**Background**

Installers end network cables on site, often at a wall or in a crowded rack. They need a Cat5e unshielded RJ45 plug that fits any standard jack. We plan 20 million a year, sold loose in bags.

We are a connector maker with stamping, turning, wire forming, die casting, plating, moulding, welding and automatic assembly. Outside toolmakers and finishers support us.

**Goals**

- One squeeze of the common eight-position hand tool fits the plug. No soldering, no stripping of single cores, nothing loose to handle except plug and cable.
- The installer can check core order and depth before squeezing.
- One finger releases it, with 10 N at most.
- It holds a 50 N pull on the cable.
- It lasts 500 matings.
- Each circuit carries 1.5 A at 150 V AC, with 30 milliohms at most.
- It works from -40 to +85 °C.

**Constraints**

- Cable: four unshielded pairs, 5 mm round jacket, 0.9 mm cores with 0.5 mm conductors, solid or stranded. Pairs may run untwisted for 13 mm at most.
- Length: 25 mm at most.
- Jack, to IEC 60603-7, measured from its stop ledges and the plug's underside:
  - body 11.68 ±0.1 wide and 6.6 ±0.1 high, taller only beyond 12.32 behind the stops
  - nose 2.34 at most ahead of the stops
  - catches 5.89 ±0.12 behind the stops, their lips 1.65 below the underside
  - latch slot 6.3 wide, narrowing to 4.06 for the finger piece
  - eight spring wires at 1.02 pitch, sloping 13 to 24 degrees, meeting contacts 6.02 ±0.13 high
  - plastic under each wire, ahead of the contacts, 5.36 high at most
- Tool: it drives the contacts down 1.0 to 1.2 mm to that height. A second punch presses on the cable end, about 16 mm behind the stops.

The designer's answer:

### What the jack, cable and tool leave open

The jack fixes the front of the plug, the latch position and the contact pitch. The tool fixes the last millimetre of contact travel. I can choose how a core is connected, how the jacket is held, how the latch bends and how all this can be moulded.

Three cases size the plug:

- **Latch:** the jack's lip stands 1.65 under the body. Shoulders 2.77 under it overlap the lip by 1.12 and must lift that far at every mating.
- **Cable pull:** 50 N runs from jacket to housing to latch shoulders.
- **Crimp:** eight contacts are driven down together, once, into cores 1.02 apart.

### Main choices

| Question | Options | Result |
|---|---|---|
| Connecting a core | Fork straddling the conductor, or points driven into it | Two 0.35 tines and a 0.4 slot take 1.1 across, more than the 1.02 pitch. Points win. |
| Guiding the cores | Separate carrier, or channels in the body | A carrier is a loose part. Channels win. |
| Holding the jacket | Fixed teeth, or a wedge pressed in by the tool | An entry that admits the cable freely cannot also squeeze it. The wedge wins. |
| Latch root | At the stop faces, or inside the nose | A 5.89 lever strains to 5.3%, a 6.69 lever to 4.1%. The nose wins. |
| Clear plastic | Acrylic or polycarbonate | The wedge's hinge strains about 20% once, which acrylic cannot take. Polycarbonate wins. |

### Getting eight cores under eight contacts

The cable enters a mouth 9.5 wide and 4.5 high, with a roof dished to 4.85 that leads the round jacket in. This needs more height than the jack allows, so the rear of the body rises to 7.9. A funnel then brings the cores into eight channels that narrow to 1.0 across at the front.

At 1.02 pitch, closed channels would have walls of only 0.02. I join them with a slot 0.6 high at the front and 0.76 at the funnel, which a 0.9 core cannot cross, and let ridges above and below keep the cores in place. Bell mouths turn the starts of the ridges into ramped points.

The jacket stops at x = 8.9 and the channels end at 20.2, so the pairs run untwisted for 11.3 if the jacket, flattened to 3.2, is pushed home. The front wall is 1.2 thick and clear, so the core tips show through it.

### A contact that travels once

Each contact is a flat blade, 3.5 × 4.05 × 0.35. It ships with its edge at 7.14 and is driven to 6.02, a stroke of 1.12. As shipped, its points stand 0.12 above the channel. Crimped, they reach 0.48 past the core's centre.

The two points are coined from opposite faces to 0.05 thick. They enter on either side of the conductor's centre line, parting strands or biting a solid core.

Shoulders land on ledges at 4.62 and set the final height. Barbs bite 0.1 into each end of the slot, and already hold in the shipped position.

### Thin ribs that still fill

The spring wires need slots 0.58 wide, which leaves ribs of 0.44. We mould polycarbonate walls at 1.0 or more, and allow thinner features only as short spurs from such walls. A rib as long as the blade is too long a spur.

I therefore feed the ribs from both ends. A web 5.9 high stands behind the blades and a sill in front. A V-shaped air gap, 2.5 long at the top and 0.7 at the foot, parts each rib between them.

Along the middle of each slot, the sill starts at 5.05 and falls at 24 degrees, like the steepest spring wire. A round trough in it runs 0.56 below that wire at the nominal crimp height and 0.44 at the lowest. The trough's sides set the sill's height: from a start at 5.35 they would rise to about 5.6 at the ribs, 0.24 more than the jack allows under a wire. From 5.05 they rise to 5.6 − 0.3 = 5.3. The lower sill leaves less plastic to feed the ribs from the front, so whether all seven fill is to be tested.

The windows leave side walls of 1.0 or more for the same reason, and the two thin cross walls thicken toward their feet.

### A latch with a longer lever

The leaf starts at x = 21.2, inside the nose, 6.69 ahead of the shoulders. It tapers from 1.1 to 1.0 thick to spread the bending. As a plain beam pressed at the shoulders, it strains 1.5 × 1.1 × 1.12 / 6.69² = 4.1%. Allowing for taper and slope I estimate 3.7%, still to be tested. The usual limit for a polycarbonate snap arm is 4% for a single bend, but only about 60% of that, 2.4%, for repeated bending. The leaf exceeds this.

A finger at the tab's end, 15.6 from the root, needs 6 × 2350 × 0.59 × 1.12 / (6.69² × (46.8 − 6.69)) = 5.2 N. The latch's knee lands in a shallow groove under the body, which limits the bending. By the same beam formula the shoulders are then about 1.4 below the body, clear of the lip, at 6.5 N.

### Gripping the jacket

The wedge is moulded in the rear window, on a hinge 0.3 thick and 0.8 long. The second punch swings it 63 degrees, so the hinge skin strains 0.3 × 1.10 / (2 × 0.8) = 21%. It yields and stays bent.

The wedge reduces the passage from about 4.05 to 2.5. A rounded boss on its crest snaps beneath the window's lip, overlaps it by about 0.3 and stops the wedge swinging back.

A low bar over the channels lets tools with a third punch press on the cores as well.

### Pieces and processes

| Piece | Count | Material | Process | What the process asks |
|---|---|---|---|---|
| Housing | 1 | Clear polycarbonate | Injection moulding, many cavities | Windows and slots open upward. Cable room and latch gap open rearward for one slide. Draft is 0.5 degrees on the body sides. |
| Contact blade | 8 | Phosphor bronze | Progressive die, coining, plating | One flat outline. Nickel, then gold on the contact edge, after stamping so that the cut edge is covered. |

At 160 million blades a year, strip stamping and machine loading suit a flat blade with one straight insertion. Nothing is bought in as a finished part.

### Assembly

1. Mould and inspect the housing.
2. Cut eight plated blades from their carrier.
3. Press them in from above to 7.14.
4. Check count, height and latch, then bag.

The installer inserts the cable and squeezes once.

### Check against the brief

| Target | Verdict |
|---|---|
| One squeeze, no stripping of cores, nothing loose | Layout meets it; sound piercing on all eight cores to be tested |
| Core order and depth visible | Met: clear housing |
| Release 10 N at most | Met by calculation, with the finger at the tab's end: 5.2 N to free, 6.5 N at the stop |
| 50 N cable pull | Not met by calculation unless the jack props the latch: 74 MPa at its root, over the yield of about 62. Jacket grip to be tested, see below |
| 500 matings | Not met by calculation for the latch: 3.7% strain against 2.4%, so the leaf must change. Then to be tested, for latch and gold |
| 1.5 A, 150 V AC, 30 milliohms | To be tested; neighbouring blades are 0.67 apart |
| -40 to +85 °C | To be tested, mainly the latch |
| Cable fit | Met for the cores: 1.0 channels for 0.9. To be tested for the jacket, which must flatten to about 4.05 to pass the wedge |
| Untwisted 13 at most | To be tested: 11.3 with the jacket pushed home, but over 13 if it catches where the roof drops, at x = 6.9 or before |
| Length 25 at most | Met: 22.5 |
| Body 11.68 × 6.6, ±0.1 | Met: 11.60 to 11.71 wide with draft, 6.6 high |
| Taller only beyond 12.32 | Met: 6.67 high there, within tolerance |
| Nose 2.34 at most | Met: 2.1 |
| Catches and latch slot | Met: shoulders at 5.89, widths 6.1 and 3.25 |
| Contact pitch, height and stroke | Met: 1.02, 6.02 and 1.12 |
| Plastic under the wires 5.36 at most | Met: 5.05 on each wire's centre line and 5.3 at the trough's sides, which leaves 0.06 for tolerance. Whether all seven ribs fill over so low a sill is to be tested |

The latch is the main weak spot. A 50 N pull acts about 1.66 below the middle of the leaf's root and bends it to 50 × 1.66 / (6.1 × 1.1² / 6) = 67 MPa, and direct compression adds 50 / (6.1 × 1.1) = 7 MPa on the lower face. The sum, 74 MPa, is over the yield of polycarbonate, about 62 MPa, unless the jack's slot props the leaf. The pull pushes the shoulders outward, further into the catches, but that does not relieve the root. Either the root moves down, nearer the line of pull, or the slot's support is worked out; then a pull test settles this.

The leaf also works beyond its limit for repeated bending at every mating. It would have to be about 0.7 thick, but 1.0 is our moulding limit, and a thinner root carries less pull. This stays open: the leaf's thickness and the height of its root must be reworked together, and its filling tried, before release. The air gaps that let the ribs fill leave air instead of plastic between part of each pair of blades.

design.py (build123d, millimetres) builds the pieces and their assembly, and ends with product, the parts list, where each made piece names the folder of its shop programs. Its other words: bodies: what moves as one, the first standing still; joints: a tree, each at 0 in the pose drawn; holds_by: the pair that keeps a setting, or hand, or load; stops: copies that meet at the end of a range; order: each copy with the way it comes from, and how far; show: about six seconds of the product at work; limbs: a latch, tab or flap that bends as part of its piece; yearly: how many are made in a year; spec: the ratings, loads, sizes and flows of such a product; tools: tool points with their payload.

FILE: design.py
"""Cat5e unshielded RJ45 (8P8C) crimp plug, as shipped: a clear housing and eight raised blades.

Housing axes: x from the cable mouth to the nose, y across, z from the latch side to the blade side.
"""
from math import cos, radians, tan

from build123d import *


# Faces that mate with an IEC 60603-7 (RJ45) jack. Its lengths run from the two stop faces beside the nose,
# which meet the jack's ledges; the comb above them stands 1 further on, among the jack's spring wires.
WIDTH, HEIGHT = 11.68, 6.6
POLES, PITCH, SLOT_W, CRIMPED_H = 8, 1.02, 0.58, 6.02
STOP_X, STOP_H = 20.4, 1.9
LATCH_W, TAB_W = 6.1, 3.25
SHOULDER_X, SHOULDER_DROP = STOP_X - 5.89, 2.77
POLE_Y = [(i - (POLES - 1) / 2) * PITCH for i in range(POLES)]

# Body
LENGTH, REAR_L, REAR_H = 21.4, 7.9, 7.9
CORNER_R, EDGE_R, SMALL_R, DRAFT = 0.4, 0.3, 0.15, 0.5
SLOPE = tan(radians(DRAFT))

# Nose block
NOSE_X, NOSE_DROP, NOSE_R = 22.5, 1.1, 0.8
NOTCH_W, NOTCH_D = 2.2, 0.4

ROOT_X, ROOT_T, ROOT_R = 21.2, 1.1, 0.2  # a leaf of about 1 is the thinnest that polycarbonate fills
FLEX, LATCH_SWING = (19.2, -0.95), 19  # where the leaf bends most, and how far the tab turns about it
TIP_X, TIP_DROP, TIP_T = 5.6, 5.9, 1.1
LATCH_ROOT, LATCH_KNEE, LATCH_TIP = (ROOT_X, ROOT_T - NOSE_DROP), (12.2, -1.9), (TIP_X, TIP_T - TIP_DROP)
RAMP_FOOT, RAMP_TOP, RAMP_R = (16, -2.1), (15.2, -2.6), 1  # the jack's lip rides up here
SHOULDER, LATCH_BACK = (SHOULDER_X, -SHOULDER_DROP), (9.4, -4.45)
GROOVE_W, GROOVE_D = 6.3, 0.4  # the pressed latch sinks into this groove and stops on its floor

# Cable room, for a TIA-568 Cat5e cable of 5 with cores of 0.9; the jacket goes in flattened, over cores laid side by side
CHAMBER_W, FLOOR_Z, ROOF_Z, FLARE = 9.5, 1.65, 5.9, 0.25
DISH_R, DISH_D, DISH_L = 6, 0.6, 2.6
JACKET_X, THROAT_Z = 8.9, 5
FUNNEL_X, FUNNEL_W, ENTRY_H = 11.2, 8.8, 1.2
WIRE_DIA, WIRE_Z, WIRE_END_X, RIDGE_GAP = 1, 2.45, 20.2, 0.6
BELL_R, BELL_L = 0.9, 2  # each channel's mouth

# Windows on the blade side
COMB_X, LEDGE_X, LEDGE_Z = 15.7, 14.1, 4.8
WINDOW_X, WINDOW_Z = 11.5, 3.4
WINDOW_W = 9.55
BATTER = 0.4  # the two thin cross walls thicken toward their feet, by this on each sloping face
BAR_X, BAR_L, BAR_W, BAR_H, BAR_TAPER = 12.8, 1.1, 7.8, 1.2, 5  # wire clamp, on thin webs over the channels
RECESS_X, RECESS_KNEE_X, RECESS_END_X, RECESS_Z, RECESS_LOW_Z = 6.9, 9.2, 10.7, 6, 5.1
PAD_X, PAD_L, PAD_W, PAD_PITCH, PAD_H = 8.65, 0.9, 2.5, 6.4, 0.1

# Jacket clamp: a wedge that the crimp tool swings in once, until the boss on its crest stands 0.3 under the window's lip
CLAMP_REAR_X, CLAMP_FRONT_X, LIP_X = 2.8, 6.3, 3.45
WEDGE_W, HEEL_X, CREST_X, CREST_L, CREST_Z = 8.8, 3.7, 3.95, 0.6, 7.25
BOSS_X, BOSS_W, BOSS_L, BOSS_H, BOSS_R = 4.15, 4.2, 0.85, 0.5, 0.4
HINGE_L, HINGE_T, HINGE_Z, CLAMP_SWING = 0.8, 0.3, 5.7, 63  # squeezes the cable to 2.5
ROOF_FALL = (ROOF_Z - HINGE_Z) / CLAMP_FRONT_X + SLOPE  # one slope under lip, wedge and hinge
LIP_Z, HINGE_X = ROOF_Z - LIP_X * ROOF_FALL, CLAMP_FRONT_X - BATTER - HINGE_L / 2
HINGE = (HINGE_X, ROOF_Z - HINGE_X * ROOF_FALL + HINGE_T / 2)

# Contact blade: half widths, and depths under its contact edge
BLADE_X, SHIPPED_H = 18.65, 7.14
BLADE_L, BLADE_H, BLADE_T = 3.5, 4.05, 0.35
CROWN_HALF, CROWN_FOOT, CROWN_D, CROWN_R = 1.2, 1.5, 0.55, 0.5
CROWN_BREAK = 0.06  # coined along both sides of the contact edge, so that no burr meets the jack's spring wire
EYE_DIA, EYE_D = 0.7, 0.95
SEAT_D, NECK_HALF, NECK_R = 1.4, 1.1, 0.15
BARB_HALF, BARB_D = 1.4, 2.8  # low enough to bite as shipped
FLANK_HALF, FLANK_D, PRONG_HALF = 1.15, 3.45, 0.75
ARCH_HALF, ARCH_D, ARCH_R = 0.2, 2.9, 0.25
POINT_L, POINT_T = 0.9, 0.05  # coined from opposite faces, the points part strands and pass either side of a solid core
STROKE, SEAT_Z = SHIPPED_H - CRIMPED_H, CRIMPED_H - SEAT_D

# What holds a blade in its slot
POCKET_L, CHEEK_Z, CHEEK_LEAD = 3.6, 5.2, 0.3  # well under the jack's spring wire
GRIP, BITE = 0.01, 0.1  # interference across the faces at the slot's foot, and at each barb

# Polycarbonate won't run along the comb's thin ribs for a blade's length. So a web behind the blades and a sill ahead of them
# feed the ribs, and an air gap parts them in between. The jack's spring wire clears web and sill.
WEB_Z = 5.9  # just under the crimped contact edge
SILL_Z, SILL_ANGLE = 5.05, 24  # keeps the trough's sides under TIA-1096's highest front wall; falls as its steepest spring wire does
SILL_R = SLOT_W / 2  # a round trough for that wire, which thickens the ribs' roots
GAP_TOP, GAP_FOOT = 2.5, 0.7  # a V between the blade's prongs
RIB_Z = 6.3  # the ribs' tops ahead of the gap, above the spring wire's middle

BASE = (Align.CENTER, Align.CENTER, Align.MIN)


def across(outline, width):
    """A side outline of (x, z) or (x, z, corner radius) points, extruded evenly to both sides."""
    with BuildPart() as prism:
        with BuildSketch(Plane.XZ):
            with BuildLine():
                Polyline([point[:2] for point in outline], close=True)
            make_face()
            for x, z, radius in (point for point in outline if len(point) == 3):
                fillet(vertices().sort_by_distance((x, z))[0], radius)
        extrude(amount=width / 2, both=True)
    return prism.part


def section(x, width, low, high):
    """A rectangle across the plug at x."""
    with BuildSketch(Plane.YZ.offset(x)) as outline, Locations((0, (low + high) / 2)):
        Rectangle(width, high - low)
    return outline.sketch


def chamber(x, roof):
    """The jacket chamber's section at x, with its draft."""
    loss = x * SLOPE
    return section(x, CHAMBER_W - 2 * loss, FLOOR_Z + loss, roof - loss)


def cable_room():
    """Mouth, jacket chamber, funnel and eight wire channels; all widen toward the mouth."""
    run, row = WIRE_END_X - FUNNEL_X, (POLES - 1) * PITCH
    entry_low, entry_high = WIRE_Z - ENTRY_H / 2, WIRE_Z + ENTRY_H / 2
    entry, gap = section(FUNNEL_X, row + ENTRY_H, entry_low, entry_high), RIDGE_GAP / 2 + run * SLOPE
    with BuildPart() as room:
        # channels; their bell mouths cut the ridges between them to ramped points
        with Locations(Plane.YZ.offset(FUNNEL_X)), Locations([(y, WIRE_Z) for y in POLE_Y]):
            Cone(BELL_R, WIRE_DIA / 2, BELL_L, align=BASE)
            Cone(WIRE_DIA / 2 + run * SLOPE, WIRE_DIA / 2, run, align=BASE)
        extrude(section(FUNNEL_X, row, WIRE_Z - gap, WIRE_Z + gap), run, taper=DRAFT)
        extrude(entry, run, taper=DRAFT, mode=Mode.INTERSECT)
        # funnel, and the chamber: flat floor, even side walls, and a roof that flares at the mouth
        loft([section(JACKET_X, FUNNEL_W, FLOOR_Z + JACKET_X * SLOPE, THROAT_Z - JACKET_X * SLOPE), entry])
        loft([chamber(0, ROOF_Z + FLARE), chamber(FLARE, ROOF_Z), chamber(CLAMP_FRONT_X, HINGE_Z),
              chamber(RECESS_X, THROAT_Z), chamber(JACKET_X, THROAT_Z)], ruled=True)
        # dish that leads the round jacket under the roof
        with BuildSketch(Plane.YZ):
            with Locations((0, ROOF_Z + DISH_D - DISH_R)):
                Circle(DISH_R)
            with Locations((0, THROAT_Z)):
                Rectangle(CHAMBER_W, DISH_R, align=(Align.CENTER, Align.MIN), mode=Mode.INTERSECT)
        extrude(amount=HEEL_X, dir=(DISH_L, 0, LIP_Z - ROOF_Z - DISH_D))
    return room.part


def latch_gap():
    """The groove along the underside and the room between it and the latch; both open rearward."""
    with BuildPart() as gap:
        add(across([(ROOT_X, GROOVE_D, ROOT_R), (0, GROOVE_D + ROOT_X * SLOPE), (0, -TIP_DROP),
                    LATCH_TIP, LATCH_KNEE, (*LATCH_ROOT, ROOT_R)], WIDTH))
        extrude(section(ROOT_X, GROOVE_W, -REAR_H, REAR_H), -ROOT_X, taper=-DRAFT, mode=Mode.INTERSECT)
    return gap.part


def window(*outline):
    """A window from the blade side, by its side outline, with draft on all four walls."""
    with BuildPart() as cut:
        add(across(outline, WIDTH))
        draft(faces().filter_by(Axis.X), Plane.XY.offset(RECESS_Z), -DRAFT)
        with BuildSketch(Plane.XY.offset(REAR_H)):
            Rectangle(LENGTH, WINDOW_W, align=(Align.MIN, Align.CENTER))
        extrude(amount=-REAR_H, taper=2 * DRAFT, mode=Mode.INTERSECT)
    return cut.part


def windows():
    """The wire clamp's window, the stepped recess over the funnel, and the jacket clamp's window."""
    foot_x, step_z = CLAMP_FRONT_X - BATTER, RECESS_Z + PAD_H
    return [window((COMB_X, REAR_H), (COMB_X, LEDGE_Z), (LEDGE_X, LEDGE_Z), (LEDGE_X, WINDOW_Z), (WINDOW_X, WINDOW_Z), (WINDOW_X, REAR_H)),
            window((RECESS_END_X, REAR_H), (RECESS_END_X, HEIGHT), (RECESS_END_X - BATTER, RECESS_LOW_Z), (RECESS_KNEE_X, RECESS_Z),
                   (REAR_L, RECESS_Z), (REAR_L, step_z), (RECESS_X + BATTER, step_z), (RECESS_X, REAR_H)),
            window((CLAMP_FRONT_X, REAR_H), (foot_x, HINGE_Z + HINGE_T), (foot_x, THROAT_Z), (LIP_X, THROAT_Z), (LIP_X, ROOF_Z), (CLAMP_REAR_X, REAR_H))]


def blade_slot():
    """Wide for the jack's spring wire, then two cheeks with a lead-in, which close on the blade toward the wire."""
    mouth = SLOT_W / 2 - (HEIGHT - CHEEK_Z) * SLOPE
    seat = (BLADE_T - GRIP) / 2 + (SEAT_Z - WIRE_Z - WIRE_DIA / 2) * SLOPE
    cheek = [(mouth, CHEEK_Z), (seat + (CHEEK_Z - CHEEK_LEAD - SEAT_Z) * SLOPE, CHEEK_Z - CHEEK_LEAD), (seat, SEAT_Z)]
    rear, front, lean = BLADE_X - POCKET_L / 2, BLADE_X + POCKET_L / 2, (WEB_Z - SEAT_Z) * SLOPE
    web = [(COMB_X - SMALL_R, SEAT_Z), (COMB_X - SMALL_R, WEB_Z), (rear - lean, WEB_Z), (rear, SEAT_Z)]
    rim = SILL_Z + SILL_R / cos(radians(SILL_ANGLE))
    with BuildPart() as sill:
        add(across([(front, SEAT_Z), (front + lean, rim), (front + lean + (rim - SEAT_Z) / tan(radians(SILL_ANGLE)), SEAT_Z)], PITCH))
        with Locations((front + lean, 0, rim)):
            Cylinder(SILL_R, POCKET_L, rotation=(0, 90 + SILL_ANGLE, 0), mode=Mode.SUBTRACT)
    with BuildPart() as slot:
        with BuildSketch(Plane.XY.offset(HEIGHT)), Locations((LEDGE_X - EDGE_R, 0)):
            Rectangle(LENGTH, SLOT_W, align=(Align.MIN, Align.CENTER))
        extrude(amount=SEAT_Z - HEIGHT, taper=DRAFT)
        with Locations((BLADE_X, 0, SEAT_Z)):
            Box(POCKET_L + 2 * SMALL_R, SLOT_W, CHEEK_Z - SEAT_Z, align=BASE, mode=Mode.SUBTRACT)
        with BuildSketch(Plane.YZ.offset(BLADE_X)):
            Polygon([(-y, z) for y, z in cheek] + cheek[::-1], align=None)
        extrude(amount=POCKET_L / 2 + SMALL_R, both=True)
        with BuildSketch(Plane.XY.offset(SEAT_Z)), Locations((BLADE_X, 0)):
            Rectangle(2 * (BARB_HALF - BITE), 2 * seat)
        extrude(amount=WIRE_Z - SEAT_Z, taper=DRAFT)
        # web and sill close the blade's pocket at its ends
        add([across(web, PITCH), sill.part], mode=Mode.SUBTRACT)
    return slot.part


def rib_gap():
    """The air gap across the seven ribs, from their tops down to the wire channels, and their lower, rounded fronts."""
    return across([(BLADE_X - GAP_TOP / 2, HEIGHT), (BLADE_X - GAP_FOOT / 2, WIRE_Z), (BLADE_X + GAP_FOOT / 2, WIRE_Z),
                   (BLADE_X + GAP_TOP / 2, RIB_Z), (LENGTH - HEIGHT * SLOPE, RIB_Z, CORNER_R), (LENGTH, SEAT_Z), (LENGTH, HEIGHT)],
                  POLE_Y[-1] - POLE_Y[0])


def nose_and_latch():
    """The notched nose block, and the leaf with its two shoulders and finger tab."""
    with BuildPart() as latch:
        add(across([(NOSE_X, -NOSE_DROP, NOSE_R), (ROOT_X, -NOSE_DROP), (*RAMP_FOOT, RAMP_R), RAMP_TOP, SHOULDER,
                    (SHOULDER_X, STOP_H), (NOSE_X, STOP_H)], LATCH_W))
        with BuildSketch(Plane.XY.offset(STOP_H)):
            RectangleRounded(NOSE_X, LATCH_W, EDGE_R, align=(Align.MIN, Align.CENTER))
            with Locations((NOSE_X, 0)):
                Trapezoid(NOTCH_W + 2 * NOTCH_D, NOTCH_D, 45, rotation=90, align=(Align.CENTER, Align.MIN), mode=Mode.SUBTRACT)
        extrude(amount=-REAR_H, mode=Mode.INTERSECT)
        add(across([SHOULDER, LATCH_BACK, (TIP_X, -TIP_DROP, SMALL_R), LATCH_TIP, LATCH_KNEE, (SHOULDER_X, 0)], TAB_W))
    return latch.part


def jacket_clamp():
    """Hinge, wedge and the rounded boss on its crest; the chamber's roof cuts their underside."""
    root, toe = [(x, ROOF_Z - x * ROOF_FALL + HINGE_T) for x in (HINGE_X + HINGE_L / 2, HINGE_X - HINGE_L / 2)]
    with BuildPart() as clamp:
        add(across([(HEEL_X, THROAT_Z), (CLAMP_FRONT_X, THROAT_Z), (CLAMP_FRONT_X, HEIGHT), (*root, SMALL_R), (*toe, EDGE_R),
                    (CREST_X + CREST_L, CREST_Z, SMALL_R), (CREST_X, CREST_Z, SMALL_R), (HEEL_X, LIP_Z)], WEDGE_W))
        with BuildSketch(Plane.XY.offset(LIP_Z)), Locations((BOSS_X, 0)):
            SlotOverall(BOSS_W, BOSS_L, rotation=90)
        extrude(amount=CREST_Z + BOSS_H - LIP_Z, taper=DRAFT)
        fillet(edges().group_by(Axis.Z)[-1], BOSS_R)
    return clamp.part


def make_housing():
    slot = blade_slot()
    with BuildPart() as housing:
        # body: low front, raised rear and the stop faces
        with BuildSketch(Plane.XZ):
            with BuildLine():
                Polyline((0, 0), (STOP_X, 0), (STOP_X, STOP_H), (LENGTH, STOP_H), (LENGTH - HEIGHT * SLOPE, HEIGHT),
                         (REAR_L, HEIGHT), (REAR_L, REAR_H), (0, REAR_H), close=True)
            make_face()
            fillet(vertices().filter_by(lambda v: abs(v.Y - STOP_H) > EDGE_R), CORNER_R)
        extrude(amount=WIDTH / 2, both=True)
        draft(faces().filter_by(Axis.Y), Plane.XY.offset(STOP_H), DRAFT)
        sides = faces().sort_by(Axis.Y)
        fillet([e for e in sides[0].edges() + sides[-1].edges() if abs(e.center().Z - STOP_H) > EDGE_R], EDGE_R)
        add(nose_and_latch())
        add(windows(), mode=Mode.SUBTRACT)
        add(jacket_clamp())
        add([cable_room(), latch_gap()], mode=Mode.SUBTRACT)
        # wire clamp bar
        with BuildSketch(Plane.XY.offset(WINDOW_Z)), Locations((BAR_X, 0)):
            Rectangle(BAR_L, BAR_W)
        extrude(amount=BAR_H, taper=BAR_TAPER)
        # ejector pads in the recess
        with Locations((PAD_X, 0, RECESS_Z)), GridLocations(0, PAD_PITCH, 1, 2):
            Box(PAD_L, PAD_W, PAD_H, align=BASE)
        # eight slots leave the comb's seven ribs, each with its air gap
        with GridLocations(0, PITCH, 1, POLES):
            add(slot, mode=Mode.SUBTRACT)
        add(rib_gap(), mode=Mode.SUBTRACT)
    return housing.part


def make_contact_blade():
    """Contact edge along x at y = 0; under it the shoulders, neck, barbs and two pointed prongs."""
    with BuildPart() as blade:
        with BuildSketch():
            with BuildLine():
                Polyline((0, 0), (CROWN_HALF, 0), (CROWN_FOOT, -CROWN_D), (BLADE_L / 2, -CROWN_D), (BLADE_L / 2, -SEAT_D),
                         (NECK_HALF, -SEAT_D), (NECK_HALF, -BARB_D), (BARB_HALF, -BARB_D), (FLANK_HALF, -FLANK_D),
                         (PRONG_HALF, -BLADE_H), (ARCH_HALF, -ARCH_D), (0, -ARCH_D))
                mirror(about=Plane.YZ)
            make_face()
            for half, radius in ((CROWN_HALF, CROWN_R), (NECK_HALF, NECK_R), (ARCH_HALF, ARCH_R)):
                fillet([v for v in vertices() if abs(abs(v.X) - half) < 0.001], radius)
            with Locations((0, -EYE_D)):
                Circle(EYE_DIA / 2, mode=Mode.SUBTRACT)
        extrude(amount=BLADE_T)
        chamfer([e for e in edges().filter_by(Axis.Z, reverse=True) if e.center().Y > 0.01 - CROWN_D], CROWN_BREAK)
        # one prong is bevelled on the upper face, the other on the lower
        for side, face in ((1, BLADE_T), (-1, 0)):
            with BuildSketch(Plane.YZ):
                with BuildLine():
                    Polyline((-BLADE_H, face), (-BLADE_H, face - side * (BLADE_T - POINT_T)), (POINT_L - BLADE_H, face), close=True)
                make_face()
            extrude(amount=side * BARB_HALF, mode=Mode.SUBTRACT)
    return blade.part


def upright(x, y, z):
    return [-z, y, x]


if __name__ == "__main__":
    housing, blade = make_housing(), make_contact_blade()
    stand = Location((0, 0, 0), (0, -90, 0))
    assembly = Compound(children=[
        stand * housing,  # Housing-1
        *[stand * Location((BLADE_X, y + BLADE_T / 2, SHIPPED_H), (90, 0, 0)) * blade for y in POLE_Y],  # Contact blade
    ])

BLADES = {f"blade {n}": f"Contact blade-{n}" for n in range(1, POLES + 1)}
product = {
    "name": "Cat5e unshielded RJ45 crimp plug",
    "yearly": 20_000_000,
    "pieces": {
        "Housing": {"folder": "housing", "material": "PC", "finish": "clear"},
        "Contact blade": {"folder": "contact_blade", "material": "phosphor bronze", "finish": "gold"},
    },
    "bodies": {"plug": ["Housing-1"], **{body: [copy] for body, copy in BLADES.items()}},
    "joints": [{"name": f"crimp {body}", "type": "slide", "on": "plug", "moves": body, "at": upright(BLADE_X, y, SEAT_Z),
                "axis": [1, 0, 0], "range": [0, STROKE], "holds_by": [copy, "Housing-1"]}
               for (body, copy), y in zip(BLADES.items(), POLE_Y)],
    # the shoulders seat at the height where the tool's own stop takes the force
    "stops": [{"joint": f"crimp {body}", "at": STROKE, "between": [copy, "Housing-1"]} for body, copy in BLADES.items()],
    "limbs": [
        {"name": "latch", "of": "Housing-1", "box": [[0, -GROOVE_W / 2, -REAR_H], [FLEX[0], GROOVE_W / 2, -EDGE_R]],
         "at": upright(FLEX[0], 0, FLEX[1]), "axis": [0, 1, 0], "range": [0, LATCH_SWING]},
        {"name": "jacket clamp", "of": "Housing-1", "box": [[LIP_X + 0.1, -WEDGE_W / 2 - 0.1, THROAT_Z], [HINGE_X, WEDGE_W / 2 + 0.1, REAR_H + 0.1]],
         "at": upright(HINGE_X, 0, HINGE[1]), "axis": [0, -1, 0], "range": [0, CLAMP_SWING]},
    ],
    "order": [{"put": ["Housing-1"]}, {"put": list(BLADES.values()), "from": [-1, 0, 0], "travel": 6}],
    "show": [
        {"move": {"jacket clamp": CLAMP_SWING, **{f"crimp {body}": STROKE for body in BLADES}}, "seconds": 2},
        {"move": {"latch": LATCH_SWING}, "seconds": 1.5},
        {"move": {"latch": 0}, "seconds": 0.5},
        {"move": {"latch": LATCH_SWING}, "seconds": 1},
        {"move": {"latch": 0}, "seconds": 1},
    ],
    "spec": {
        "mates": [["Housing-1", "RJ45 plug"]],
        "swap": {"pull": [0, 0, -1], "grip": "Housing-1", "release": "latch", "tools": False},
        "amps": {copy: 1.5 for copy in BLADES.values()},
        "size": [None, WIDTH, NOSE_X],
        "grams": 1.5,
    },
}
